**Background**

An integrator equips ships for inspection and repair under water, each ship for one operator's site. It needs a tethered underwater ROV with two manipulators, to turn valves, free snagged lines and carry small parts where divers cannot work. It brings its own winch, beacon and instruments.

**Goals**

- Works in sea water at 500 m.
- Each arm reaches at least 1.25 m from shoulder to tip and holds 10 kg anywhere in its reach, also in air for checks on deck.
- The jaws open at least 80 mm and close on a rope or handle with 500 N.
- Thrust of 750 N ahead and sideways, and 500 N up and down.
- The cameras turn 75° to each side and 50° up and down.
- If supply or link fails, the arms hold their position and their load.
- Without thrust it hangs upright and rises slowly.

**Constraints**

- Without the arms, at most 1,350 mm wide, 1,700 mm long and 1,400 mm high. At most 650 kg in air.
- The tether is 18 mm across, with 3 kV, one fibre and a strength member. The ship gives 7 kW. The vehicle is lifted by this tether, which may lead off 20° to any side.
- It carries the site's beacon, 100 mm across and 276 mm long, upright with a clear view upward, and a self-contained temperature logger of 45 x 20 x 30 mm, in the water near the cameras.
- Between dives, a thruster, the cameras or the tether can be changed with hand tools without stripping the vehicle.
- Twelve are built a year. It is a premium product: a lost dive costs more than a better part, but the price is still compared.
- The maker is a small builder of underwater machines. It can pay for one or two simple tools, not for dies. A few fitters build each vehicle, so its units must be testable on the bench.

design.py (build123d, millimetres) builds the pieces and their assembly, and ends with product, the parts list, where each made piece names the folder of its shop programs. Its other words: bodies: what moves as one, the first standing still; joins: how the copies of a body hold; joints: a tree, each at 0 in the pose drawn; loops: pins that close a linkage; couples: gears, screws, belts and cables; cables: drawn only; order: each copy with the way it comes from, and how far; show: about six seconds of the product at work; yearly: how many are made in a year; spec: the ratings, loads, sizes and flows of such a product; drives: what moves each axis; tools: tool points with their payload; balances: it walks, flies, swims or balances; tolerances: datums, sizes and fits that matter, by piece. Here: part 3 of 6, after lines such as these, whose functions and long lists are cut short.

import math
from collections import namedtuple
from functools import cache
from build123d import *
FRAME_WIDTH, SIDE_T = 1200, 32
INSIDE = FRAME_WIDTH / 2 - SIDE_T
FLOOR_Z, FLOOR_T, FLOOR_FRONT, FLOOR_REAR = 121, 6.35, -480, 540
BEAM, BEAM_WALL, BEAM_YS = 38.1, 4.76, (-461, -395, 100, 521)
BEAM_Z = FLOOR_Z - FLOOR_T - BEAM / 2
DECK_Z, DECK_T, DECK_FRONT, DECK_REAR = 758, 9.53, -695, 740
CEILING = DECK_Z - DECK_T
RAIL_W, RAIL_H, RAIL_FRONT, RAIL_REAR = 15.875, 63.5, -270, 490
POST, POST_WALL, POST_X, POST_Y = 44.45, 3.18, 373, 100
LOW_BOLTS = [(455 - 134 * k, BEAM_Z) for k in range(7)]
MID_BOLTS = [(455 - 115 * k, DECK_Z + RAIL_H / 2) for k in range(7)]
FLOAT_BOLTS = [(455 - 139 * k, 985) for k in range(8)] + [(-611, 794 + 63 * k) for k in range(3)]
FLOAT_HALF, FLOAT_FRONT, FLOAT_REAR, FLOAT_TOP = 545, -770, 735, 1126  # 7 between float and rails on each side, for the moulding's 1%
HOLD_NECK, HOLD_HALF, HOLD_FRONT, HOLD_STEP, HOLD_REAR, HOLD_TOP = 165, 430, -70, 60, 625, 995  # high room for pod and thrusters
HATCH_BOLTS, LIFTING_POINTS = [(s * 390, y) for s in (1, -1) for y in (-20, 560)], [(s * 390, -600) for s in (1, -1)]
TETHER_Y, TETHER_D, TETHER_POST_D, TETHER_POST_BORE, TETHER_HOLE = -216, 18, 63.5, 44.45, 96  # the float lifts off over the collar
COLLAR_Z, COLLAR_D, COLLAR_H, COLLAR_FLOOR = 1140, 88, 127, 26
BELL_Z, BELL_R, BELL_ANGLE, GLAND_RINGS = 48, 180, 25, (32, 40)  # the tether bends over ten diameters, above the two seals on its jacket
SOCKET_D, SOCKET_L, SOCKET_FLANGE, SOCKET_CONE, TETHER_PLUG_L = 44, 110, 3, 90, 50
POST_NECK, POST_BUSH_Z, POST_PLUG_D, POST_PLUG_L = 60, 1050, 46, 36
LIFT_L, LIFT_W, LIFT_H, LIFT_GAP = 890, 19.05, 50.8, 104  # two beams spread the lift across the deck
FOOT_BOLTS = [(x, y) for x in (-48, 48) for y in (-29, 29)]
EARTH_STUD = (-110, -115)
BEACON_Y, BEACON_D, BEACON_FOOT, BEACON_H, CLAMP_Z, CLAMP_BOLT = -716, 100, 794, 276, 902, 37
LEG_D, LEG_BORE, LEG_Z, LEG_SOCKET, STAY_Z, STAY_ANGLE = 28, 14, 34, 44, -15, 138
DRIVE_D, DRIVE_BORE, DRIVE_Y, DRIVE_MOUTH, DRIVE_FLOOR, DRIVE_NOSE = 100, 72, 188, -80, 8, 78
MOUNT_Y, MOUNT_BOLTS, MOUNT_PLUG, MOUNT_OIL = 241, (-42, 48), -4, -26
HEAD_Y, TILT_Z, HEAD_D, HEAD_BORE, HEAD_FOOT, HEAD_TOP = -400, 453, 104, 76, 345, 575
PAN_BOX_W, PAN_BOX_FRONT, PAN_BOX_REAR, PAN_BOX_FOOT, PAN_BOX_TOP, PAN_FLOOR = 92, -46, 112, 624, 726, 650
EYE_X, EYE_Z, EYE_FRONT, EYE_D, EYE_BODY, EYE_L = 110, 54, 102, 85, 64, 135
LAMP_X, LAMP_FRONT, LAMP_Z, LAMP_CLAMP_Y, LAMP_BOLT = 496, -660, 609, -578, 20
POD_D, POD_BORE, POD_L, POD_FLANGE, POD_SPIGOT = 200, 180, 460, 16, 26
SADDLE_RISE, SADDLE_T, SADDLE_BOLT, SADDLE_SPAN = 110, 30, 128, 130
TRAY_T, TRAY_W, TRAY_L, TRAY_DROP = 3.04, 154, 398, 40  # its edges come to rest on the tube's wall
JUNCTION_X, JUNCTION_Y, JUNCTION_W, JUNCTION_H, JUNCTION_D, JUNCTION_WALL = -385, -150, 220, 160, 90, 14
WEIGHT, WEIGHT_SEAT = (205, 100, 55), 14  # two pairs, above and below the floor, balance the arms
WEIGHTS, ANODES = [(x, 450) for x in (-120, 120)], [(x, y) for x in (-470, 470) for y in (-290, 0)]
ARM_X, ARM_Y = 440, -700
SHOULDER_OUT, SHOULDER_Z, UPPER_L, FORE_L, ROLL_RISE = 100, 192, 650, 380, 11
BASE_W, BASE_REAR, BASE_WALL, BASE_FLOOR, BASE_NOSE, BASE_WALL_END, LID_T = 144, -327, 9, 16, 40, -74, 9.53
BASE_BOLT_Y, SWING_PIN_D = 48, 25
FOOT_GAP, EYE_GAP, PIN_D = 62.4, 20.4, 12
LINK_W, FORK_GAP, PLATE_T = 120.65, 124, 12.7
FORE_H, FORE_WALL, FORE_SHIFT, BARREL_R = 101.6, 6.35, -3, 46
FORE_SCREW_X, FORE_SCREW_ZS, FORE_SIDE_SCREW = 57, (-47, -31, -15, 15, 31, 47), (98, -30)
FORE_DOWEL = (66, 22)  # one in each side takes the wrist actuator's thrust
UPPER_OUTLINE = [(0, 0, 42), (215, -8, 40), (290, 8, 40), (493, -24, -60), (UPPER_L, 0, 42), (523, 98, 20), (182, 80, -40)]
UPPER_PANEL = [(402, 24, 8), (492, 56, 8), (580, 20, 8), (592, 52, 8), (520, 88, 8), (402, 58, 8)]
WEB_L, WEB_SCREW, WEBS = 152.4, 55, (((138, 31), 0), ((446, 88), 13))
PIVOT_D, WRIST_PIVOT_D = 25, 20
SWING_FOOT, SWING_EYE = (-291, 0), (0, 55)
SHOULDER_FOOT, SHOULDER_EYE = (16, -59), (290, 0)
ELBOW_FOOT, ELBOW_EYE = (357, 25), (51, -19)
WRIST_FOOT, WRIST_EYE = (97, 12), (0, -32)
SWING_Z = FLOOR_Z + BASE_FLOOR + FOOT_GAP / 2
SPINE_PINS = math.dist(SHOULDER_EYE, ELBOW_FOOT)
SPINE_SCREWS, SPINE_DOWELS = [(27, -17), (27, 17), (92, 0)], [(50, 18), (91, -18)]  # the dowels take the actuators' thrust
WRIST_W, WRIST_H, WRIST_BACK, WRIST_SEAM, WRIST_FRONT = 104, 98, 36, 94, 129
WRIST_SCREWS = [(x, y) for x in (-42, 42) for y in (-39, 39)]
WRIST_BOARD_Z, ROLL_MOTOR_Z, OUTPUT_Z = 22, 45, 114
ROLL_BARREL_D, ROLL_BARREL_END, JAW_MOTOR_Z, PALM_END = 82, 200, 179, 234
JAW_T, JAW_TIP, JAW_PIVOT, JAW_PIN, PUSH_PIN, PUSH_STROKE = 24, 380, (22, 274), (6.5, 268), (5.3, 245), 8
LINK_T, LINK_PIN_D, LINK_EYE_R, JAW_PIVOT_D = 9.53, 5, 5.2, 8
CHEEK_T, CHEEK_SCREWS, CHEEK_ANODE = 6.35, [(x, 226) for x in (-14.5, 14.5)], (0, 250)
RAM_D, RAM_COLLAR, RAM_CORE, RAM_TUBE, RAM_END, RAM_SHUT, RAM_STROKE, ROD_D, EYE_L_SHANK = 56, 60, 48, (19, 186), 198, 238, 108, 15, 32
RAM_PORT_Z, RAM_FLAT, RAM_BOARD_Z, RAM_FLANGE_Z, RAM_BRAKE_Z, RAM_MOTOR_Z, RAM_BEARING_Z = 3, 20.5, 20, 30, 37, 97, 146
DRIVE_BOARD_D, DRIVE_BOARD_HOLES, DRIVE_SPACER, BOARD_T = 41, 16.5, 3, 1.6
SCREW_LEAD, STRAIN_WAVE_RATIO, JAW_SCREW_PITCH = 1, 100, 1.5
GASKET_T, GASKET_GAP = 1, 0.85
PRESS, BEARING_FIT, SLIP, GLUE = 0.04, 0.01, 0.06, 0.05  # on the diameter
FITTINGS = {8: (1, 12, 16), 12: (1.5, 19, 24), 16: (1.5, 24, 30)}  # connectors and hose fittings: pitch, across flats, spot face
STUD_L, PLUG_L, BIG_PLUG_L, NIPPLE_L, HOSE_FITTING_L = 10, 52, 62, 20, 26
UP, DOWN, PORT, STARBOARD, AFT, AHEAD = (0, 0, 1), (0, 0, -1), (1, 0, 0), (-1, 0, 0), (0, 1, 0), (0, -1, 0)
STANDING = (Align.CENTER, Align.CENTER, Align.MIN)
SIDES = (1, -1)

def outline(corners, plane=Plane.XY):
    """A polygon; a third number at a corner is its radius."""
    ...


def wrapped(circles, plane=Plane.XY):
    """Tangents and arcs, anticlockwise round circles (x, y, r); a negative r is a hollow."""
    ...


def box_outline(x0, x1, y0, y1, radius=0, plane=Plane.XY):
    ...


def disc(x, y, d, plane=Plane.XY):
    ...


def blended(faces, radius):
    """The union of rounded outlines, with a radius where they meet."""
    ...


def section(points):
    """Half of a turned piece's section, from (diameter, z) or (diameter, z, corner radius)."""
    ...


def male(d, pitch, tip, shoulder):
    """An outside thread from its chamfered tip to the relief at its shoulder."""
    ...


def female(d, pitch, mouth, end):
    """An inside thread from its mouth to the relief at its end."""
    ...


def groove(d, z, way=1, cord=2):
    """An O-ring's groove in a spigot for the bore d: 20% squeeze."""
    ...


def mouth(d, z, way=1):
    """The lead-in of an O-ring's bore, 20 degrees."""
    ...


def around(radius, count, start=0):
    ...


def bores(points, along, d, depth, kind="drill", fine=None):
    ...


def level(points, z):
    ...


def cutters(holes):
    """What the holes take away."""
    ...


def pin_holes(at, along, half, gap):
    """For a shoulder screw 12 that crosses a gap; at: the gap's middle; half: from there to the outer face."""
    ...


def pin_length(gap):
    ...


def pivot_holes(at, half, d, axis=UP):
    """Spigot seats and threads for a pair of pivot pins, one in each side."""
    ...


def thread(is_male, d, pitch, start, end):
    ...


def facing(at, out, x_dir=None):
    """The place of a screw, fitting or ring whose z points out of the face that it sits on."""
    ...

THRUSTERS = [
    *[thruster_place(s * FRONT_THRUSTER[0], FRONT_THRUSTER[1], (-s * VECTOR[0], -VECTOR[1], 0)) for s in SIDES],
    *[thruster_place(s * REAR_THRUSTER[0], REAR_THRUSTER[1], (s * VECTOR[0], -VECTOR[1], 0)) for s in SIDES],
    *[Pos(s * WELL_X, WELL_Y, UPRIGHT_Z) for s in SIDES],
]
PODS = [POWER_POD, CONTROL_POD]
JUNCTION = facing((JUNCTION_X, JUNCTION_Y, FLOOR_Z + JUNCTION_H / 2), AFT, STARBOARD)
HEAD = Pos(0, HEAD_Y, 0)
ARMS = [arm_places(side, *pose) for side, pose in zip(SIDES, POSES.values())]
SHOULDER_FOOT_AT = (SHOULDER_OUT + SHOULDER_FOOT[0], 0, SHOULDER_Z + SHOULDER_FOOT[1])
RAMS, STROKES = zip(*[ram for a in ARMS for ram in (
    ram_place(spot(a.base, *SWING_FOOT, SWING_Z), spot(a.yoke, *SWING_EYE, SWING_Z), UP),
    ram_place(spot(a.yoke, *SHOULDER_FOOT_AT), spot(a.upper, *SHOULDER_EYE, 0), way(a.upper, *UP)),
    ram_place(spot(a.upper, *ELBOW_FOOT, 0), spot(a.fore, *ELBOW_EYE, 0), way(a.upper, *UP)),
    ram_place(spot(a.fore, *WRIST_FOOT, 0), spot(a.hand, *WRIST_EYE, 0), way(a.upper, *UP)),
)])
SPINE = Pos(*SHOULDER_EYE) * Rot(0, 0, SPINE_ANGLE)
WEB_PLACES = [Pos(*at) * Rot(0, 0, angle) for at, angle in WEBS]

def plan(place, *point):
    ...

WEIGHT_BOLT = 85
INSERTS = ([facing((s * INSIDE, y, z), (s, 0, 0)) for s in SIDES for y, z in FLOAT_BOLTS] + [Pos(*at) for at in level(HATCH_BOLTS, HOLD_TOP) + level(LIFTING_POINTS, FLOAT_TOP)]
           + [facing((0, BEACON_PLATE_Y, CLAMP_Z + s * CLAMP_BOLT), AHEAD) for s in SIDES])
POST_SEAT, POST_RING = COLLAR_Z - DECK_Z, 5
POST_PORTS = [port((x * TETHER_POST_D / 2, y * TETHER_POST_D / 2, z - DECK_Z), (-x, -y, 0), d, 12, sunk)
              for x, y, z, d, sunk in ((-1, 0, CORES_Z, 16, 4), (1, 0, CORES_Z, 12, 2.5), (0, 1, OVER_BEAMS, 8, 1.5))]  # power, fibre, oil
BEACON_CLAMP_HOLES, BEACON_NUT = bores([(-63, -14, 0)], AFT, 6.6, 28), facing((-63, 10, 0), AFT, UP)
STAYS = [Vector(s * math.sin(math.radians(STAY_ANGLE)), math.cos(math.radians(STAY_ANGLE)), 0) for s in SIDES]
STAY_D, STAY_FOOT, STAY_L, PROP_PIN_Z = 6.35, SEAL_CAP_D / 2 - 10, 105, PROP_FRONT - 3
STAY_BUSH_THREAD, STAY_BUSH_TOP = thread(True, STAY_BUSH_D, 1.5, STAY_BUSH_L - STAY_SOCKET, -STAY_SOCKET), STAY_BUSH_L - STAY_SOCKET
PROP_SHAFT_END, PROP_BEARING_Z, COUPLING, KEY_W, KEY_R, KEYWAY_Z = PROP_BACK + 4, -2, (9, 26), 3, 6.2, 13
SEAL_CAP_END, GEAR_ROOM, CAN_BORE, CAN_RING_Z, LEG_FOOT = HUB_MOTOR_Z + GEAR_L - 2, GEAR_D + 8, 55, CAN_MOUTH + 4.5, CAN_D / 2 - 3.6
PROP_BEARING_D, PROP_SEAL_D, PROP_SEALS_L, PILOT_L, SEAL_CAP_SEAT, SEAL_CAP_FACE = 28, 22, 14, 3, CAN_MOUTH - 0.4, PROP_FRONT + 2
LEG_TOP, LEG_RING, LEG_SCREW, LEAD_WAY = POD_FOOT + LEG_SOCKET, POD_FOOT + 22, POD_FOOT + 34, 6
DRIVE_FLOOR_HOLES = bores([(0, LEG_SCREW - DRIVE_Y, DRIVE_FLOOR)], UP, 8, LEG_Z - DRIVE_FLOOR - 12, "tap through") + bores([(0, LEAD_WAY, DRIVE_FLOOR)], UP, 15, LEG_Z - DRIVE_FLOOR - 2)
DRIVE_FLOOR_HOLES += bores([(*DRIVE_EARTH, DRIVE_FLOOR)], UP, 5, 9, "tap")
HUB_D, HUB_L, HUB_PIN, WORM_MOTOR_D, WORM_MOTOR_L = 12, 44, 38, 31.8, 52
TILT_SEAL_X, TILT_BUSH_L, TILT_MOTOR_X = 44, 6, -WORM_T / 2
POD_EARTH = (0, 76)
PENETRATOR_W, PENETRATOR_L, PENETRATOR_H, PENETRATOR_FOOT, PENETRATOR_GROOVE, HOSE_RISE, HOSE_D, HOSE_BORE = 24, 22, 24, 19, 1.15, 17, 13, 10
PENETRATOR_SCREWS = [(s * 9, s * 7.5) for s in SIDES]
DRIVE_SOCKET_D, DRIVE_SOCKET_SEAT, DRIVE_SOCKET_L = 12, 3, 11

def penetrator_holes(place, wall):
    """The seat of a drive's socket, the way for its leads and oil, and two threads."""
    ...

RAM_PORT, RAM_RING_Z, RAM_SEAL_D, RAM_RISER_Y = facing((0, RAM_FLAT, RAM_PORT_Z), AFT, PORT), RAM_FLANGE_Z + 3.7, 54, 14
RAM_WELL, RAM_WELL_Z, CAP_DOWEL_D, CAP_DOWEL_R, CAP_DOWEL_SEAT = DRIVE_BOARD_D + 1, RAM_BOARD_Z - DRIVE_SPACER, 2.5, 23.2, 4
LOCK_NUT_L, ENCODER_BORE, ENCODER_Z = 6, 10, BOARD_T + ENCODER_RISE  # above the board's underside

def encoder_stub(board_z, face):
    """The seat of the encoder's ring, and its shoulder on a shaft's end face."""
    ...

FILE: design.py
def make_penetrator():
    """The harness's tee: it has three ways for hoses, and those not used are plugged. Its contacts, in the chamber that is open to z = 0, push onto the drive's socket."""
    w, l = PENETRATOR_W / 2, PENETRATOR_L / 2
    with BuildPart() as body:
        extrude(box_outline(-w, w, -l, l, 2), PENETRATOR_H)
        add(make_ring(14, 18, PENETRATOR_GROOVE), mode=Mode.SUBTRACT)  # for the O-ring
        ways = bores([(0, -l, HOSE_RISE)], AFT, HOSE_BORE, 2 * l) + bores([(w, 0, HOSE_RISE)], STARBOARD, 9, w) + bores([(0, 0, 0)], UP, DRIVE_SOCKET_D, HOSE_RISE + 4.5)
        screws = bores(level(PENETRATOR_SCREWS, 0), UP, 3.4, PENETRATOR_FOOT) + bores(level(PENETRATOR_SCREWS, PENETRATOR_FOOT), UP, 5.7, PENETRATOR_H)
        add(cutters(ways + screws), mode=Mode.SUBTRACT)
    return body.part


# ================================================================ arm
BASE_TOP = FLOOR_Z + BASE_FLOOR + FOOT_GAP
LID_SCREWS = [(x, s * (BASE_W - BASE_WALL) / 2) for x in (-300, -230, -160, -90) for s in SIDES]
LID_DOWELS, LID_DOWEL_SEAT = [(x, s * (BASE_W - BASE_WALL) / 2) for x in (-265, -125) for s in SIDES], 10.5  # they take the swing pin's pull on the lid
BASE_BOLTS = [(ARM_Y - y, s * BASE_BOLT_Y) for y in BEAM_YS[:2] for s in SIDES]
BASE_HOSE, BASE_PIN_SEAT = (-36, SWING_Z), pin_length(FOOT_GAP) - FOOT_GAP - LID_T
BASE_HOLES = (bores([(0, 0, FLOOR_Z + BASE_FLOOR)], DOWN, SWING_PIN_D, BASE_FLOOR, "seat") + bores(level(LID_SCREWS, BASE_TOP), DOWN, 5, 12, "tap")
              + bores(level(BASE_BOLTS, FLOOR_Z + BASE_FLOOR), DOWN, 10, BASE_FLOOR, "tap through")
              + bores([(*SWING_FOOT, FLOOR_Z + BASE_FLOOR)], DOWN, PIN_D, BASE_PIN_SEAT, "seat") + bores([(*SWING_FOOT, FLOOR_Z + BASE_FLOOR - BASE_PIN_SEAT)], DOWN, 10, BASE_FLOOR - BASE_PIN_SEAT, "tap through")
              + bores([(BASE_REAR, *BASE_HOSE)], PORT, 20, BASE_WALL + 1) + bores(level(LID_DOWELS, BASE_TOP), DOWN, 4.98, LID_DOWEL_SEAT, "dowel"))
LID_HOLES = bores([(0, 0, LID_T)], DOWN, SWING_PIN_D, LID_T, "ream") + bores([(*SWING_FOOT, LID_T)], DOWN, PIN_D, LID_T, "ream") + bores(level(LID_DOWELS, LID_T), DOWN, 5.02, LID_T, "ream")


def base_outline():
    side = BASE_W / 2 - 6
    return wrapped([(0, 0, BASE_NOSE), (BASE_WALL_END, side, 6), (BASE_REAR + 6, side, 6), (BASE_REAR + 6, -side, 6), (BASE_WALL_END, -side, 6)])


def make_arm_base():
    floor, inner = Plane.XY.offset(FLOOR_Z + BASE_FLOOR), BASE_W / 2 - BASE_WALL
    with BuildPart() as base:
        extrude(Pos(0, 0, FLOOR_Z) * base_outline(), BASE_TOP - FLOOR_Z)
        extrude([box_outline(BASE_REAR + BASE_WALL, 0, -inner, inner, 11, floor), box_outline(BASE_WALL_END, 60, -90, 90, 0, floor)], FOOT_GAP, mode=Mode.SUBTRACT)
        add(cutters(BASE_HOLES), mode=Mode.SUBTRACT)
    return base.part


def make_base_lid():
    with BuildPart() as lid:
        extrude(base_outline(), LID_T)
        with Locations(LID_SCREWS):
            Hole(2.75)
        add(cutters(LID_HOLES), mode=Mode.SUBTRACT)
    return lid.part


SWING_PIN_L = BASE_TOP + LID_T - FLOOR_Z


def make_swing_pin():
    d, grip = SWING_PIN_D - SLIP / 2, -SWING_PIN_L
    with BuildPart() as pin:
        revolve(section([(0, 5), (38, 5, 2), (38, 0), (d, 0), (d, grip), (23.9, grip), (23.9, grip - 1.3), (d, grip - 1.3), (d, grip - 3.5), (d - 2, grip - 4.5), (0, grip - 4.5)]))
    return pin.part


TONGUE_T, YOKE_NECK, YOKE_SLOT = FOOT_GAP - 3.4, 58, 80
# The bushes insulate the links, so yoke, upper arm, forearm and gripper have an anode each
LINK_ANODE_D, LINK_ANODE_T = 30, 10
YOKE_ANODE, WEB_ANODE = bores([(YOKE_SLOT, 0, 196)], STARBOARD, 6, 8, "tap"), bores([(0, -PLATE_T / 2, -42)], AFT, 6, 7.5, "tap")
YOKE_HOLES = (bores([(0, 0, SWING_Z + TONGUE_T / 2)], DOWN, SWING_PIN_D + 3, TONGUE_T, "seat") + pin_holes((*SWING_EYE, SWING_Z), DOWN, TONGUE_T / 2, EYE_GAP)
              + pin_holes(SHOULDER_FOOT_AT, AHEAD, LINK_W / 2, FOOT_GAP) + pivot_holes((SHOULDER_OUT, 0, SHOULDER_Z), LINK_W / 2, PIVOT_D, AFT) + YOKE_ANODE)


def make_yoke():
    half, low = LINK_W / 2, SWING_Z - TONGUE_T / 2
    cheek = [(SHOULDER_OUT, SHOULDER_Z, 36), (YOKE_NECK + 4, low + TONGUE_T + 8, 4), (YOKE_NECK + 4, low - 8, 4), (SHOULDER_FOOT_AT[0], SHOULDER_FOOT_AT[2], 20)]
    tongue = [(*SWING_EYE, 15), (0, 0, 34), (46, 10 - half, 10), (70, 1 - half, 1), (70, half - 1, 1), (34, half + 30, -30)]
    with BuildPart() as yoke:
        extrude(wrapped(tongue, Plane.XY.offset(low)), TONGUE_T)
        extrude(wrapped(cheek, Plane.XZ), half, both=True)
        extrude(box_outline(YOKE_SLOT, 200, -FOOT_GAP / 2, FOOT_GAP / 2, 8), 300, mode=Mode.SUBTRACT)
        extrude(box_outline(-60, 28, SWING_Z - EYE_GAP / 2, SWING_Z + EYE_GAP / 2, 8, Plane.XZ), 80, both=True, mode=Mode.SUBTRACT)
        add(cutters(YOKE_HOLES), mode=Mode.SUBTRACT)
    return yoke.part


UPPER_SCREWS = [plan(SPINE, *p, 0) for p in SPINE_SCREWS] + [plan(web, s * WEB_SCREW, 0, 0) for web in WEB_PLACES for s in SIDES]


def upper_plate_holes(side):
    """Its inner face lies on z = 0; side says which way is out."""
    out, along = side * PLATE_T, (0, 0, -side)
    return (bores(level([(0, 0), (UPPER_L, 0)], out), along, 28, PLATE_T, "seat") + bores(level([SHOULDER_EYE, ELBOW_FOOT], out), along, 20, PLATE_T, "seat")
            + bores(level(UPPER_SCREWS, out), along, 11, 6.2, "seat") + bores(level(UPPER_SCREWS, out), along, 6.6, PLATE_T)
            + bores([(*plan(SPINE, *p, 0), out) for p in SPINE_DOWELS], along, 8.03, PLATE_T, "ream"))


def make_upper_plate(side):
    with BuildPart() as plate:
        extrude(wrapped(UPPER_OUTLINE), PLATE_T, dir=(0, 0, side))
        extrude(outline(UPPER_PANEL, Plane.XY.offset(side * PLATE_T)), 2, both=True, mode=Mode.SUBTRACT)
        add(cutters(upper_plate_holes(side)), mode=Mode.SUBTRACT)
    return plate.part


def make_starboard_plate():
    return make_upper_plate(1)


def make_port_plate():
    return make_upper_plate(-1)


SPINE_HOLES = (pin_holes((0, 0, 0), UP, FORK_GAP / 2, EYE_GAP) + pin_holes((SPINE_PINS, 0, 0), UP, FORK_GAP / 2, FOOT_GAP)
               + [hole for s in SIDES for hole in bores(level(SPINE_SCREWS, s * FORK_GAP / 2), (0, 0, -s), 6, 15, "tap")]
               + [hole for s in SIDES for hole in bores(level(SPINE_DOWELS, s * FORK_GAP / 2), (0, 0, -s), 7.97, (FORK_GAP - FOOT_GAP) / 2, "ream")])
WEB_HOLES = [hole for s in SIDES for hole in bores([(t * WEB_SCREW, 0, s * FORK_GAP / 2) for t in SIDES], (0, 0, -s), 6, 15, "tap")] + WEB_ANODE


def make_spine():
    with BuildPart() as spine:
        extrude(box_outline(-22, 102, -27, 27, 6), FORK_GAP / 2, both=True)
        for start, end, gap in ((-30, 17, EYE_GAP), (SPINE_PINS - 32, 110, FOOT_GAP)):
            extrude(box_outline(start, end, -40, 40), gap / 2, both=True, mode=Mode.SUBTRACT)
        add(cutters(SPINE_HOLES), mode=Mode.SUBTRACT)
    return spine.part


def make_web():
    with BuildPart() as web:
        Box(WEB_L, PLATE_T, FORK_GAP)
        add(cutters(WEB_HOLES), mode=Mode.SUBTRACT)
    return web.part


FORE_FRONT, FORE_BACK = FORE_SHIFT + FORE_H / 2, FORE_SHIFT - FORE_H / 2
TANG_HALF, TANG_END, FORE_END, FORE_BACK_END, FORE_OPENING = LINK_W / 2 - FORE_WALL - 0.4, 116, FORE_L - 28, FORE_L - 52, 150
KNUCKLE_HOLES = (pivot_holes((0, 0, 0), LINK_W / 2, PIVOT_D) + pin_holes((*ELBOW_EYE, 0), UP, LINK_W / 2, EYE_GAP) + pin_holes((*WRIST_FOOT, 0), UP, TANG_HALF, FOOT_GAP)
                 + bores([(FORE_SCREW_X, FORE_FRONT - FORE_WALL, z) for z in FORE_SCREW_ZS], AHEAD, 5, 11, "tap")
                 + [hole for s in SIDES for hole in bores([(*FORE_SIDE_SCREW, s * TANG_HALF)], (0, 0, -s), 5, 11, "tap") + bores([(*FORE_DOWEL, s * TANG_HALF)], (0, 0, -s), 7.97, 13.25, "dowel")])


def make_elbow_knuckle():
    front, back = FORE_FRONT - FORE_WALL, FORE_BACK + FORE_WALL + 0.8
    with BuildPart() as knuckle:
        Cylinder(BARREL_R, LINK_W)
        tang = outline([(0, -38, 1), (BARREL_R + 2, back, 20), (TANG_END, back, 5), (TANG_END, front, 5), (0, front, 1)])
        extrude(blended([disc(0, 0, 2 * BARREL_R), tang], 12), TANG_HALF, both=True)
        extrude(box_outline(-60, 80, -60, -4), EYE_GAP / 2, both=True, mode=Mode.SUBTRACT)
        extrude(box_outline(WRIST_FOOT[0] - 31, 130, -60, 60), FOOT_GAP / 2, both=True, mode=Mode.SUBTRACT)
        add(cutters(KNUCKLE_HOLES), mode=Mode.SUBTRACT)
    return knuckle.part


FORE_PANELS = ((76, 178), (204, 336))
FORE_ANODE = bores([(240, FORE_BACK, 0)], AFT, 6, FORE_WALL, "tap through")
FOREARM_HOLES = (bores([(FORE_SCREW_X, FORE_FRONT, z) for z in FORE_SCREW_ZS], AHEAD, 5.5, FORE_WALL) + bores([(*WRIST_FOOT, -LINK_W / 2)], UP, 20, FORE_WALL, "seat") + FORE_ANODE
                 + [hole for s in SIDES for at, d, kind in ((FORE_SIDE_SCREW, 5.5, "drill"), (FORE_DOWEL, 8.03, "ream"), ((FORE_L, 0), 23, "seat"))
                    for hole in bores([(*at, s * LINK_W / 2)], (0, 0, -s), d, FORE_WALL, kind)])


def make_forearm():
    half, inner = LINK_W / 2, LINK_W / 2 - FORE_WALL
    side = [(BARREL_R, FORE_BACK), (FORE_BACK_END, FORE_BACK), (FORE_END - 4, -30, 12), (FORE_L + 30, -30, 29.9), (FORE_L + 30, 30, 29.9), (FORE_END, 30, 10), (FORE_END, FORE_FRONT), (BARREL_R, FORE_FRONT)]
    with BuildPart() as forearm:
        extrude(outline(side), half, both=True)
        extrude(box_outline(0, 450, FORE_BACK + FORE_WALL, FORE_FRONT - FORE_WALL), inner, both=True, mode=Mode.SUBTRACT)
        extrude(box_outline(0, FORE_OPENING, -30, 30, 12, Plane.XZ.offset(-FORE_BACK)), 10, both=True, mode=Mode.SUBTRACT)  # for the elbow's actuator
        for start, end in FORE_PANELS:
            extrude([box_outline(start, end, *sorted((s * 4, s * 52)), 5, Plane.XZ.offset(-FORE_FRONT)) for s in SIDES], 1.5, both=True, mode=Mode.SUBTRACT)
        panels = [box_outline(118, FORE_PANELS[0][1], -42, 36, 5)] + [box_outline(FORE_PANELS[1][0], 315, y, y + 20, 5) for y in (-42, -13, 16)]
        extrude([Pos(0, 0, s * half) * panel for s in SIDES for panel in panels], 1.5, both=True, mode=Mode.SUBTRACT)
        add(cutters(FOREARM_HOLES), mode=Mode.SUBTRACT)
    return forearm.part


def make_headed_pin(d, head, reach):
    """A pivot pin, its head's underside on z = 0; an M8 screw through it holds it in the inner link."""
    with BuildPart() as pin:
        revolve(section([(14, 4), (head, 4, 2), (head, 0), (d - SLIP / 2, 0), (d - SLIP / 2, 1 - reach), (d - 1.5, -reach), (9, -reach), (9, -4), (14, -4)]))
    return pin.part


PIVOT_SEAT, WRIST_PIVOT_SEAT = FORK_GAP / 2 + PLATE_T + 0.6, LINK_W / 2 + 0.6


def make_pivot_pin():
    return make_headed_pin(PIVOT_D, 46, PIVOT_SEAT - LINK_W / 2 + 9)


def make_wrist_pin():
    return make_headed_pin(WRIST_PIVOT_D, 56, WRIST_PIVOT_SEAT - WRIST_W / 2 + 9)


# ================================================================ wrist and gripper: z along the roll axis
REDUCER_SCREWS, OUTPUT_SCREWS = around(37, 6), around(20, 12)
WRIST_PORT_Z, WRIST_STATOR, REDUCER_FLOOR = 32.5, 14, WRIST_SEAM - 29
WRIST_PORT = facing((0, -WRIST_H / 2, WRIST_PORT_Z), AHEAD, STARBOARD)

# The slip ring's fixed half stands on a stem through the hollow rotor and reducer
BRIDGE_Z, BRIDGE_T, BRIDGE_W, BRIDGE_ENDS, WRIST_WELL_Z = WRIST_BOARD_Z + 7, 3.2, 6, around(20.4, 2, 135), WRIST_BOARD_Z - DRIVE_SPACER
STEM_D, STEM_WALL, STEM_PLUG_L, SLIP_RING_D, SLIP_RING_T, BRUSHES_L = 6.35, 0.9, 8, 18, 2, 9
WRIST_BODY_HOLES = (
    [hole for d, floor in ((64, REDUCER_FLOOR), (50 + GLUE, ROLL_MOTOR_Z - WRIST_STATOR / 2), (47, BRIDGE_Z + BRIDGE_T), (RAM_WELL, WRIST_WELL_Z)) for hole in bores([(0, 0, WRIST_SEAM)], DOWN, d, WRIST_SEAM - floor, "seat")]
    + bores([(0, 0, WRIST_SEAM)], DOWN, 65.2, 1.5, "lead") + bores([(0, 0, REDUCER_FLOOR)], DOWN, 51.2, 1.5, "lead")
    + bores(level(WRIST_SCREWS, WRIST_SEAM), DOWN, 5, 13, "tap") + bores(level(REDUCER_SCREWS, WRIST_SEAM), DOWN, 3, 8, "tap")
    + bores([(s * DRIVE_BOARD_HOLES, 0, WRIST_WELL_Z) for s in SIDES], DOWN, 2.5, 5.5, "tap")
    + pivot_holes((0, -ROLL_RISE, 0), WRIST_W / 2, WRIST_PIVOT_D, PORT) + pin_holes((0, WRIST_EYE[1] - ROLL_RISE, 0), STARBOARD, WRIST_W / 2, EYE_GAP))
WRIST_PORT_HOLES = penetrator_holes(WRIST_PORT, WRIST_H / 2 - 20)
BRIDGE_NOTCHES = bores(level(BRIDGE_ENDS, BRIDGE_Z + BRIDGE_T), DOWN, BRIDGE_W + 0.2, BRIDGE_T, "seat")


def make_wrist_body():
    top, pivot, lever = WRIST_H / 2, -ROLL_RISE, WRIST_EYE[1] - ROLL_RISE
    side = [(pivot, 0, 30), (lever, 0, 14), (-top - 7, 21, -7), (0.5 - top, WRIST_SEAM - 0.5, 0.5), (top - 0.5, WRIST_SEAM - 0.5, 0.5), (top - 2, WRIST_BACK + 2, 2), (38, WRIST_BACK - 7, -7), (25, 21, 4)]
    with BuildPart() as body:
        extrude(wrapped(side[::-1], Plane.YZ), WRIST_W / 2, both=True)
        with Locations((0, 0, 16 - 30)):
            Box(EYE_GAP, 200, 60, mode=Mode.SUBTRACT)
        add(cutters(WRIST_BODY_HOLES + WRIST_PORT_HOLES + BRIDGE_NOTCHES), mode=Mode.SUBTRACT)
    return body.part


WRIST_FRONT_HOLES = (
    [hole for d, depth in ((89.6, 1.6), (84.2, 11), (68, WRIST_FRONT - WRIST_SEAM)) for hole in bores([(0, 0, WRIST_SEAM)], UP, d, depth, "seat")]
    + bores([(0, 0, WRIST_FRONT)], DOWN, 80, 10, "seat") + bores(level(WRIST_SCREWS, WRIST_FRONT), DOWN, 9.5, 6, "seat") + bores(level(WRIST_SCREWS, WRIST_FRONT), DOWN, 5.5, WRIST_FRONT - WRIST_SEAM))


def make_wrist_front():
    with BuildPart() as front:
        extrude(box_outline(-WRIST_W / 2, WRIST_W / 2, -WRIST_H / 2, WRIST_H / 2, 2, Plane.XY.offset(WRIST_SEAM)), WRIST_FRONT - WRIST_SEAM)
        add(cutters(WRIST_FRONT_HOLES), mode=Mode.SUBTRACT)
    return front.part


def make_reducer_housing():
    """Hollow strain wave unit, size 17; its flange seats on z = 0."""
    with BuildPart() as case:
        revolve(section([(24.9, -28.5), (64, -28.5, 0.8), (64, 0), (84, 0), (84, 7), (64, 7), (64, 19, 0.8), (54.9, 19), (54.9, 2), (24.9, 2)]))
        with PolarLocations(37, 12):
            Hole(1.75)
    return case.part


REDUCER_TAPS = bores(level(OUTPUT_SCREWS, 20), DOWN, 3, 4.5, "tap through")


def make_reducer_output():
    with BuildPart() as output:
        revolve(section([(24.9, 2.3), (54, 2.3), (54, 20, 0.5), (24.9, 20)]))
        add(cutters(REDUCER_TAPS), mode=Mode.SUBTRACT)
    return output.part


def make_reducer_input():
    with BuildPart() as shaft:
        revolve(section([(19, -35.5), (32, -35.5), (32, -28.9), (24, -28.9), (24, 21, 0.5), (19, 21)]))
    return shaft.part


HUB_WAY = 7.5  # it turns clear of the slip ring's stem
HUB_FACE, HUB_END = ROLL_MOTOR_Z - WRIST_STATOR / 2 + 0.5, WRIST_SEAM - 35.5


def make_rotor_hub():
    end, stack, face = HUB_END, ROLL_MOTOR_Z + WRIST_STATOR / 2, HUB_FACE
    with BuildPart() as hub:
        outside = [(25, face), (25.96, face + 0.5), (25.96, stack), (30, stack), (30, end - 2), (36, end - 2), (36, end + 5.5)]
        inside = [(32 - 1.5 * PRESS, end + 5.5), (32 - 1.5 * PRESS, end), (19, end), (19, face + 3), (HUB_WAY, face + 3)]
        revolve(section([(HUB_WAY, WRIST_BOARD_Z + ENCODER_Z), *encoder_stub(WRIST_BOARD_Z, face), *outside, *inside]))
    return hub.part


BARREL_FLOOR, BARREL_BORE = OUTPUT_Z + 8, 50
BRUSH_WAY = SLIP_RING_D + 0.5  # the polyamide brush block has room to swell
BARREL_THREAD = thread(False, 52, 1, ROLL_BARREL_END, ROLL_BARREL_END - 10)
BARREL_HOLES = bores(level(OUTPUT_SCREWS, OUTPUT_Z), UP, 3.4, 8) + bores([(0, 11.5, OUTPUT_Z + 1.5)], UP, 2.5, 6.5)  # the last lets the oil through


def make_roll_barrel():
    end = ROLL_BARREL_END
    with BuildPart() as barrel:
        rear = [(BRUSH_WAY + 1, OUTPUT_Z + 1.5), (26, OUTPUT_Z + 1.5), (26, OUTPUT_Z), (54.06, OUTPUT_Z), (54.06, OUTPUT_Z - 0.7), (58, OUTPUT_Z - 0.7), (60, OUTPUT_Z + 2), (60, WRIST_FRONT + 1)]
        inside = [*female(52, 1, end, end - 12), *mouth(BARREL_BORE, end - 12, -1), (BARREL_BORE, BARREL_FLOOR), (BRUSH_WAY, BARREL_FLOOR), (BRUSH_WAY, OUTPUT_Z + 2)]
        revolve(section([*rear, (ROLL_BARREL_D, WRIST_FRONT + 1, 2), (ROLL_BARREL_D, end, 5), *inside]))
        add(cutters(BARREL_HOLES), mode=Mode.SUBTRACT)
    return barrel.part


THRUST_Z, PUSH_D, PUSH_HEAD, PUSH_SEAL_L, PUSH_GUIDE_L = JAW_MOTOR_Z + 20, 16, 23, 4, 15
PALM_THREADS = [thread(True, 52, 1, ROLL_BARREL_END - 9, ROLL_BARREL_END - 2), thread(False, 30, 1, JAW_MOTOR_Z, JAW_MOTOR_Z + 8)]
PALM_FLAT, PALM_FLANGE = JAW_T / 2 + 0.2, ROLL_BARREL_END + 8
PALM_HOLES = bores([(x, PALM_FLAT, z) for x, z in CHEEK_SCREWS], AHEAD, 5, 2 * PALM_FLAT, "tap through")
PALM_HOLES += bores([(0, 23.6, JAW_MOTOR_Z - 2)], Vector(0, -2, 3).normalized(), 2, 23)  # the oil's way to the push nut


def make_palm():
    start, seat = JAW_MOTOR_Z, ROLL_BARREL_END
    with BuildPart() as palm:
        spigot = [(49, start), (BARREL_BORE - SLIP, start + 0.5), *groove(BARREL_BORE, start + 5), (BARREL_BORE - SLIP, seat - 9), *male(52, 1, seat - 9, seat)]
        guide = [(PUSH_D + 4.6, PALM_END), (PUSH_D + 4, PALM_END - 0.5), (PUSH_D + 4, PALM_END - PUSH_SEAL_L), (PUSH_D + 2, PALM_END - PUSH_SEAL_L), (PUSH_D + 2, THRUST_Z + 13)]
        inside = [*guide, (12, THRUST_Z + 13), (12, THRUST_Z + 9), (24.1, THRUST_Z + 9), (24.1, start + 10), *female(30, 1, start, start + 10)[::-1]]
        revolve(section([*spigot, (64, seat), (64, PALM_FLANGE, 3), (44, PALM_FLANGE), (44, PALM_END, 2), *inside]))
        with Locations([(0, s * (PALM_FLAT + 10), PALM_FLANGE + 4) for s in SIDES]):
            Box(60, 20, 40, align=STANDING, mode=Mode.SUBTRACT)
        add(cutters(PALM_HOLES), mode=Mode.SUBTRACT)
    return palm.part


JAW_MOTOR_L = 52
JAW_COUPLING, JAW_KEY_L = (JAW_MOTOR_Z + 7.2, THRUST_Z - 2.5), 8  # mouth and floor of the screw's bore, and the key in it
SLIP_RING_Z = JAW_MOTOR_Z - JAW_MOTOR_L - SLIP_RING_T
STEM_END = SLIP_RING_Z - 3 - STEM_PLUG_L


def make_stem_bridge():
    with BuildPart() as bridge:
        extrude(wrapped([(*end, BRIDGE_W / 2 - 0.05) for end in BRIDGE_ENDS]), BRIDGE_T)
        Cylinder(6, BRIDGE_T, align=STANDING)
        Hole(STEM_D / 2 + 0.05)
    return bridge.part


def make_stem():
    """It takes the brushes' drag, and keeps their lead from the rotor."""
    return make_ring(STEM_D - 2 * STEM_WALL, STEM_D, STEM_END - BRIDGE_Z)


def make_stem_plug():
    with BuildPart() as plug:
        revolve(section([(0, -4), (4.5, -4), (4.5, 0), (STEM_D, 0), (STEM_D, STEM_PLUG_L - 0.5), (STEM_D - 1, STEM_PLUG_L), (0, STEM_PLUG_L)]))
    return plug.part


def make_slip_ring_brushes():
    """The block runs in the barrel's floor; its sprung brushes, on z = 0, meet the rings as the palm is screwed home. They are not drawn"""
    d, foot = SLIP_RING_D - 0.1, -BRUSHES_L
    with BuildPart() as block:
        revolve(section([(0, -3), (STEM_D, -3), (STEM_D, foot), (d, foot), (d, -0.7), (d - 1, -0.2), (0, -0.2)]))
    return block.part


def make_jaw_motor():
    """Its shoulder on z = 0, its nose M30 x 1 toward -z."""
    with BuildPart() as case:
        revolve(section([(10.1, -7), (30, -7), (30, 0), (42, 0), (42, 8), (48, 8), (48, JAW_MOTOR_L, 1), (0, JAW_MOTOR_L), (0, 6), (10.1, 6)]))
    return case.part


def make_jaw_motor_shaft():
    with BuildPart() as shaft:
        revolve(section([(0, -17), (9, -17), (9.98, -16.5), (9.98, 5.9), (0, 5.9)]))
        extrude(box_outline(0, KEY_R, -KEY_W / 2, KEY_W / 2, 0, Plane.XY.offset(JAW_MOTOR_Z - JAW_COUPLING[0])), -JAW_KEY_L)
    return shaft.part


JAW_SCREW_END = THRUST_Z + 30
JAW_SCREW_THREAD = thread(True, 10, JAW_SCREW_PITCH, JAW_SCREW_END, THRUST_Z + 12.5)
JAW_KEYWAY_Z = JAW_COUPLING[1] - 2
JAW_SCREW_HOLES = bores([(11, 0, JAW_KEYWAY_Z)], STARBOARD, 3.5, 8)  # it ends the keyway


def make_jaw_screw():
    """A key turns it. It is free along the motor's shaft, so that the thrust bearing takes all of the grip."""
    start, floor = JAW_COUPLING
    with BuildPart() as screw:
        bore = [(0, floor), (10, floor), (10, start + 0.3), (10.6, start)]
        revolve(section([*bore, (22, start), (22, THRUST_Z), (9.97, THRUST_Z), (9.97, THRUST_Z + 10), *male(10, 1.5, JAW_SCREW_END, THRUST_Z + 10)[::-1], (0, JAW_SCREW_END)]))
        extrude(box_outline(0, KEY_R + 0.2, -KEY_W / 2, KEY_W / 2, 0, Plane.XY.offset(start)), JAW_KEYWAY_Z - start, mode=Mode.SUBTRACT)  # keyway, DIN 6885
        add(cutters(JAW_SCREW_HOLES), mode=Mode.SUBTRACT)
    return screw.part


PUSH_START, PUSH_END, PUSH_SLOT, LINK_GAP = THRUST_Z + 14, PUSH_PIN[1] + 6, PUSH_PIN[1] - 5.7, LINK_T + 0.3
PUSH_TAP = bores([(0, 0, PUSH_START)], UP, 10, 17, "tap")
PUSH_HOLES = bores([(s * PUSH_PIN[0], PUSH_HEAD / 2, PUSH_PIN[1]) for s in SIDES], AHEAD, LINK_PIN_D - 0.02, PUSH_HEAD, "ream")


def make_push_nut():
    """It runs in a polymer bush, behind a seal at the palm's mouth: no bronze meets aluminium, and the bore stays in oil."""
    d, head = PUSH_D - SLIP, PALM_END + 1
    with BuildPart() as nut:
        revolve(section([(0, PUSH_START), (d - 1.2, PUSH_START), (d, PUSH_START + 1.5), (d, head), (PUSH_HEAD, head), (PUSH_HEAD, PUSH_END, 1), (0, PUSH_END)]))
        with Locations((0, 0, PUSH_SLOT)):
            Box(30, LINK_GAP, 20, align=STANDING, mode=Mode.SUBTRACT)
        add(cutters(PUSH_TAP + PUSH_HOLES), mode=Mode.SUBTRACT)
    return nut.part


JAW_LINK_L = math.dist(PUSH_PIN, JAW_PIN)
JAW_LINK_HOLES = bores([(0, y, LINK_T) for y in (0, JAW_LINK_L)], DOWN, LINK_PIN_D + 2, LINK_T, "ream")


def make_jaw_link():
    """At the peak grip, 3 kN a link, its bushes bear 63 MPa and its pins 76 MPa in shear."""
    with BuildPart() as link:
        extrude(wrapped([(0, 0, LINK_EYE_R), (0, JAW_LINK_L, LINK_EYE_R)]), LINK_T)
        add(cutters(JAW_LINK_HOLES), mode=Mode.SUBTRACT)
    return link.part


CHEEK_HOLES = (bores([(s * JAW_PIVOT[0], JAW_PIVOT[1], CHEEK_T) for s in SIDES], DOWN, JAW_PIVOT_D - 0.03, CHEEK_T, "ream") + bores(level(CHEEK_SCREWS, CHEEK_T), DOWN, 5.5, CHEEK_T)
               + bores([(*CHEEK_ANODE, CHEEK_T)], DOWN, 6, CHEEK_T, "tap through"))  # the lower cheek carries the anode


def make_cheek():
    (x, z), root = JAW_PIVOT, PALM_FLANGE + 4
    with BuildPart() as cheek:
        extrude(wrapped([(18, root + 3, 3), (61, 240, -40), (x, z, 9), (0, z + 8, -13), (-x, z, 9), (-61, 240, -40), (-18, root + 3, 3)]), CHEEK_T)
        add(cutters(CHEEK_HOLES), mode=Mode.SUBTRACT)
    return cheek.part


JAW_HOLES = bores([(*JAW_PIVOT, JAW_T / 2)], DOWN, JAW_PIVOT_D + 2, JAW_T, "ream") + bores([(*JAW_PIN, JAW_T / 2)], DOWN, LINK_PIN_D - 0.02, JAW_T, "ream")
JAW_NOTCH, JAW_SLOT = (-1, 326), (JAW_PIN[0] + 9, JAW_PIN[1] + 15)


def make_jaw():
    """It lies flat: x across the hand, y along it."""
    rim = [(*JAW_PIN, 5), (*JAW_PIVOT, 10), (22, 312, 10), (11, JAW_TIP - 3, 3), (6, JAW_TIP - 1, 1), (1.2, JAW_TIP - 9, 1), (1.2, 340, 1), (10, 300, 6), (3, 284, -8)]
    with BuildPart() as jaw:
        extrude(wrapped(rim), JAW_T / 2, both=True)
        with Locations(JAW_NOTCH):  # grips a rope or handle
            Hole(10)
        extrude(box_outline(250, JAW_SLOT[1], -LINK_GAP / 2, LINK_GAP / 2, 2.5, Plane.YZ.offset(JAW_SLOT[0])), -20, mode=Mode.SUBTRACT)
        add(cutters(JAW_HOLES), mode=Mode.SUBTRACT)
    return jaw.part


# ================================================================ standard parts
CAP_HEADS = {2.5: (4.5, 2), 3: (5.5, 2.5), 4: (7, 3), 5: (8.5, 4), 6: (10, 5), 8: (13, 6), 10: (16, 8)}  # head, key
LOCK_NUTS = {6: (10, 5.2, 7), 8: (13, 6.8, 9.2), 10: (16, 8.4, 11.4)}  # across flats, hexagon, whole height
BUTTON_HEADS = {5: (9.5, 2.75, 3), 6: (10.5, 3.3, 4), 10: (17.5, 5.5, 6)}  # head, height, key


def make_socket_screw(profile, key, top, depth):
    with BuildPart() as screw:
        revolve(section(profile))
        extrude(outline(around(key / math.sqrt(3), 6), Plane.XY.offset(top)), -depth, mode=Mode.SUBTRACT)
    return screw.part


def shank(d, length):
    return [(0, -length), (d - 1, -length), (d, 0.5 - length)]


@cache
def make_cap_screw(d, length):
    head, key = CAP_HEADS[d]
    return make_socket_screw([*shank(d, length), (d, 0), (head, 0), (head, d), (0, d)], key, d, d / 2)


@cache
def make_button_screw(d, length):
    head, height, key = BUTTON_HEADS[d]
    return make_socket_screw([*shank(d, length), (d, 0), (head, 0), (head, height * 0.2), (head * 0.82, height * 0.65), (key * 1.25, height), (0, height)], key, height, height * 0.55)


@cache
def make_countersunk_screw(d, length):
    return make_socket_screw([*shank(d, length), (d, -0.62 * d), (2.24 * d, 0), (0, 0)], 2.5, 0, 1.8)


def make_set_screw(d, length):
    return make_socket_screw([*shank(d, length), (d, 0), (0, 0)], d / 2, 0, 2)


def make_shoulder_screw(length, d=PIN_D, m=10, reach=11):
    return make_socket_screw([*shank(m, length + reach), (m, -length), (d - 0.02, -length), (d - 0.02, 0), (1.5 * d, 0), (1.5 * d, 8), (0, 8)], d / 2, 8, 4.9)


def make_ring(bore, outside, length):
    """A bearing ring, bush, washer, seal, rotor or pin, standing on z = 0."""
    with BuildPart() as ring:
        Cylinder(outside / 2, length, align=STANDING)
        if bore:
            Hole(bore / 2)
    return ring.part


def make_flanged_bush(bore, length):
    """The flange's underside on z = 0, the shank toward -z."""
    with BuildPart() as bush:
        revolve(section([(bore + 0.04, 1.5), (bore + 10, 1.5), (bore + 10, 0), (bore + 3, 0), (bore + 3, 1.5 - length), (bore + 0.04, 1.5 - length)]))
    return bush.part


def make_circlip(bore, outside, thick):
    with BuildPart() as clip:
        add(make_ring(bore, outside, thick))
        with Locations((outside / 2, 0, 0)):
            Box(outside / 2, bore / 6, 4, mode=Mode.SUBTRACT)
    return clip.part


def make_o_ring(bore, cord):
    with BuildPart() as ring:
        Torus((bore + cord) / 2, cord / 2)
    return ring.part


def make_nut(d, across, height):
    with BuildPart() as nut:
        extrude(outline(around(across / math.sqrt(3), 6)), height)
        Hole(d / 2)
    return nut.part


def make_lock_nut(d):
    across, height, top = LOCK_NUTS[d]
    with BuildPart() as nut:
        extrude(outline(around(across / math.sqrt(3), 6)), height)
        with Locations((0, 0, height)):
            Cone(0.47 * across, 0.4 * across, top - height, align=STANDING)
        Hole(d / 2)
    return nut.part


def make_standoff():
    with BuildPart() as standoff:
        add(make_nut(3, 5.5, 8))
        with Locations((0, 0, -5)):
            Cylinder(1.5, 7, align=STANDING)
    return standoff.part


def make_fitting(d, nose, length, bore=0):
    """A hose fitting, valve or transducer, or a connector with its plug. Its stud points to -z; the O-ring in its face is not drawn"""
    sleeve = 0.7 * length
    with BuildPart() as fitting:
        revolve(section([(bore, -STUD_L), (d - 1, -STUD_L), (d, 0.5 - STUD_L), (d, 6), (nose, 6), (nose, sleeve, 1), (0.7 * nose, sleeve), (0.7 * nose, length), (bore, length)]))
        add(make_nut(d, FITTINGS[d][1], 6))
    return fitting.part


@cache
def make_connector():
    return make_fitting(12, 20, PLUG_L)


@cache
def make_power_connector():
    return make_fitting(16, 26, BIG_PLUG_L)


@cache
def make_nipple():
    return make_fitting(8, 11, NIPPLE_L, 2.5)


@cache
def make_hose_fitting():
    return make_fitting(16, 20, HOSE_FITTING_L, HOSE_BORE)


def make_screw_plug():
    return make_socket_screw([*shank(8, 8), (8, 0), (14, 0), (14, 3, 1), (0, 3)], 4, 3, 3)


# ================================================================ where every copy goes
def each(parents, *offsets):
    return [parent * offset for parent in parents for offset in offsets or [Location()]]


def lifted(*heights):
    return [Pos(0, 0, z) for z in heights]


def heads(holes, lift=0):
    """Screws for these holes, their heads so far above the mouths."""
    return [facing(hole.at - hole.along * lift, -hole.along) for hole in holes]


def upright(points, z, out=UP):
    return [facing((x, y, z), out) for x, y in points]


def both_faces(x, y, half, axis=UP):
    return [facing(Vector(x, y, 0) + Vector(axis) * (s * half), Vector(axis) * s) for s in SIDES]


def fittings(parents, *ports):
    """A fitting on the face round each port's thread."""
    return each(parents, *heads([holes[-1] for holes in ports]))


FLIP, TURN = Rot(180, 0, 0), Rot(0, 0, 180)
BASES, YOKES, UPPERS, FORES, HANDS, ROLLS = zip(*ARMS)
SIDE_FRAMES = [facing((s * (INSIDE + SIDE_T / 2), 0, 0), PORT, AFT) for s in SIDES]
DECK = Pos(0, 0, CEILING)
UNDER_FLOOR = FLOOR_Z - FLOOR_T
BEACON_CLAMP = Pos(0, BEACON_Y, CLAMP_Z)
TILT_MOTOR = HEAD * facing((TILT_MOTOR_X, 0, TILT_Z), PORT, AHEAD)
CARRIERS = [HEAD * Pos(0, 0, TILT_Z) * Rot(0, angle, 0) for angle in (0, 180)]
HEAD_EYES = [[HEAD * facing((s * EYE_X, -EYE_FRONT, TILT_Z + t * EYE_Z), AHEAD) for s in SIDES] for t in SIDES]
SIDE_LAMPS = [facing((s * LAMP_X, LAMP_FRONT, LAMP_Z), AHEAD) for s in SIDES]
LAMP_BRACKETS = [facing((s * LAMP_X, LAMP_CLAMP_Y, LAMP_Z), (0, -s, 0), (s, 0, 0)) for s in SIDES]
FRONT_CAP, REAR_CAP = Pos(0, 0, POD_L / 2), Pos(0, 0, -POD_L / 2) * Rot(0, 180, 0)
POD_CAPS = each(PODS, FRONT_CAP, REAR_CAP)
TRAYS = each(PODS, REAR_CAP * facing((0, -TRAY_DROP, -POD_SPIGOT), AFT, PORT))
POWER_CAP, GLAND_CAP = POD_CAPS[1::2]
EARTH_STUDS = each([POWER_CAP, GLAND_CAP], facing((*POD_EARTH, -POD_SPIGOT), DOWN)) + upright([EARTH_STUD], DECK_Z)
SADDLES = each(PODS, *lifted(-SADDLE_SPAN, SADDLE_SPAN))
JUNCTION_LID = JUNCTION * Pos(0, 0, JUNCTION_D + GASKET_GAP)
WEIGHT_PLACES, ANODE_PLACES = upright(WEIGHTS, UNDER_FLOOR), upright(ANODES, UNDER_FLOOR)
RAM_EYE = Pos(0, 0, RAM_SHUT) * facing((0, 0, 0), PORT, AFT)
FLAT_IN_HAND = [Rot(0, 0, angle) * Rot(90, 0, 0) for angle in (0, 180)]
LINK_LEAN = -math.degrees(math.atan2(JAW_PIN[0] - PUSH_PIN[0], JAW_PIN[1] - PUSH_PIN[1]))
JAW_MOTOR = Pos(0, 0, JAW_MOTOR_Z) * FLIP
SHOULDER = Pos(SHOULDER_OUT, 0, SHOULDER_Z)
TERMINATION, DRIVE_PODS, PAN_LID = Pos(0, TETHER_Y, DECK_Z), each(THRUSTERS, Pos(0, DRIVE_Y)), HEAD * Pos(0, 0, PAN_BOX_TOP + GASKET_GAP)
PAN_HUB, TILT_HUB, CROSS_PIN = HEAD * Pos(0, 0, PAN_FLOOR + 2), TILT_MOTOR * Pos(0, 0, 2) * TURN, facing((0, -10, HUB_PIN), AFT)
DRIVE_BOARDS = each(RAMS, Pos(0, 0, RAM_BOARD_Z) * TURN) + each(ROLLS, *lifted(WRIST_BOARD_Z))
PENETRATORS = each(RAMS, RAM_PORT) + each(ROLLS, WRIST_PORT)
LINK_ANODES = [link * seat for a in ARMS for link, seat in zip((a.yoke, a.upper * WEB_PLACES[0], a.fore, a.roll * FLAT_IN_HAND[0] * Pos(0, 0, PALM_FLAT)),
                                                               heads(YOKE_ANODE + WEB_ANODE + FORE_ANODE + CHEEK_HOLES[-1:]))]
RAM_BOARDS, JAWS, SOCKET = DRIVE_BOARDS[:len(RAMS)], each(ROLLS, *FLAT_IN_HAND), Pos(0, TETHER_Y, COLLAR_Z + COLLAR_FLOOR)
JAW_LINKS, DRIVE_EARTHS = each(JAWS, Pos(*PUSH_PIN, -LINK_T / 2) * Rot(0, 0, LINK_LEAN)), each(DRIVE_PODS, *heads(DRIVE_FLOOR_HOLES[-1:]))
STAY_ENDS = each(THRUSTERS, *[facing(out * (STAY_FOOT + STAY_L) + Vector(0, 0, STAY_Z), out) for out in STAYS])
THRUSTER_PLATES, MOUNT_SCREWS = each(THRUSTERS[:4], facing((0, MOUNT_Y, 0), AFT, STARBOARD)), [facing((0, MOUNT_Y + DECK_T, z), AFT) for z in MOUNT_BOLTS]

PLACES = {
    # frame and float
    "Floor plate": lifted(UNDER_FLOOR),
    "Arm beam": [Pos(0, y, BEAM_Z) for y in BEAM_YS[:2]],
    "Crossmember": [Pos(0, y, BEAM_Z) for y in BEAM_YS[2:]],
    "Floor rail": [Pos(s * (INSIDE - BEAM / 2), 0, BEAM_Z) * Rot(0, 90 - 90 * s, 0) for s in SIDES],
    "Post": [Pos(s * POST_X, POST_Y, FLOOR_Z) for s in SIDES],
    "Deck": [DECK],
    "Deck rail": [Pos(s * (INSIDE - RAIL_W / 2), 0, DECK_Z + RAIL_H / 2) * Rot(0, 90 - 90 * s, 0) for s in SIDES],
    "Lifting beam": [Pos(0, TETHER_Y + s * (LIFT_GAP + LIFT_W) / 2, DECK_Z + LIFT_H / 2) for s in SIDES],
    "Side frame": SIDE_FRAMES,
    "Frame bolt": [facing((s * FRAME_WIDTH / 2, y, z), (s, 0, 0)) for s in SIDES for y, z in LOW_BOLTS + MID_BOLTS + FLOAT_BOLTS],
    "Float shell": [Location()],
    "Float core": [Location()],
    "Float insert": INSERTS,
    "Hatch shell": [Location()],
    "Hatch core": [Location()],
    "Hatch sleeve": upright(HATCH_BOLTS, HOLD_TOP),
    "Hatch bolt": upright(HATCH_BOLTS, FLOAT_TOP),
    "Tether foot": [TERMINATION],
    "Tether post": [TERMINATION],
    "Post plug": [TERMINATION],
    "Post plug O-ring": each([TERMINATION], *lifted(POST_PLUG_L - 6)),
    "Post connector": fittings([TERMINATION], POST_PORTS[0]),
    "Post fibre connector": fittings([TERMINATION], POST_PORTS[1]),
    "Post nipple": fittings([TERMINATION], POST_PORTS[2]),
    "Post bush": [Pos(0, TETHER_Y, POST_BUSH_Z)],
    "Post O-ring": each([TERMINATION], *lifted(POST_SEAT + POST_RING)),
    "Tether collar": [Pos(0, TETHER_Y, COLLAR_Z)],
    "Tether O-ring": each([Pos(0, TETHER_Y, COLLAR_Z)], *lifted(*GLAND_RINGS)),
    "Tether socket": [SOCKET],
    "Tether potting": [SOCKET],
    "Tether plug": [SOCKET * Pos(0, 0, -SOCKET_L) * FLIP],
    "Foot bolt": each([TERMINATION], *upright(FOOT_BOLTS, -DECK_T, DOWN)),
    "Foot nut": each([TERMINATION], *upright(FOOT_BOLTS, PLATE_T)),
    "Beacon clamp": [BEACON_CLAMP],
    "Beacon bolt": [insert * Pos(0, 0, 8) for insert in INSERTS[-2:]],
    "Beacon screw": each([BEACON_CLAMP], *heads(BEACON_CLAMP_HOLES)),
    "Beacon nut": [BEACON_CLAMP * BEACON_NUT],
    "Beacon": [Pos(0, BEACON_Y, BEACON_FOOT)],
    "Trim weight": WEIGHT_PLACES + each(WEIGHT_PLACES, Pos(0, 0, FLOOR_T) * FLIP),
    "Anode": ANODE_PLACES,
    "Weight screw": each(WEIGHT_PLACES, *upright([(s * WEIGHT_BOLT, 0) for s in SIDES], -WEIGHT_SEAT, DOWN)),
    "Weight nut": each(WEIGHT_PLACES, *upright([(s * WEIGHT_BOLT, 0) for s in SIDES], FLOOR_T + WEIGHT_SEAT)),
    "Anode screw": each(ANODE_PLACES, Pos(0, 0, -WEIGHT_SEAT) * FLIP),
    "Anode nut": upright(ANODES, FLOOR_Z),
    # thrusters
    "Duct": THRUSTERS,
    "Motor can": THRUSTERS,
    "Can O-ring": each(THRUSTERS, *lifted(CAN_RING_Z)),
    "Thruster leg": each(THRUSTERS, facing((0, 0, LEG_Z), AFT, DOWN)),
    "Leg O-ring": each(THRUSTERS, facing((0, LEG_RING, LEG_Z), AFT)),
    "Leg screw": each(DRIVE_PODS, *heads(DRIVE_FLOOR_HOLES[:1], 1)),
    "Leg fairing": THRUSTERS,
    "Stay": each(THRUSTERS, *[facing(out * STAY_FOOT + Vector(0, 0, STAY_Z), out) for out in STAYS]),
    "Stay bush": STAY_ENDS,
    "Stay screw": each(STAY_ENDS, *lifted(STAY_BUSH_TOP - 0.22)),
    "Seal cap": THRUSTERS,
    "Propeller seal": each(THRUSTERS, *lifted(SEAL_CAP_FACE, SEAL_CAP_FACE + PROP_SEALS_L / 2)),
    "Propeller shaft": THRUSTERS,
    "Shaft bearing inner": each(THRUSTERS, *lifted(PROP_BEARING_Z)),
    "Shaft bearing outer": each(THRUSTERS, *lifted(PROP_BEARING_Z)),
    "Shaft circlip": each(THRUSTERS, *lifted(PROP_BEARING_Z - 1)),
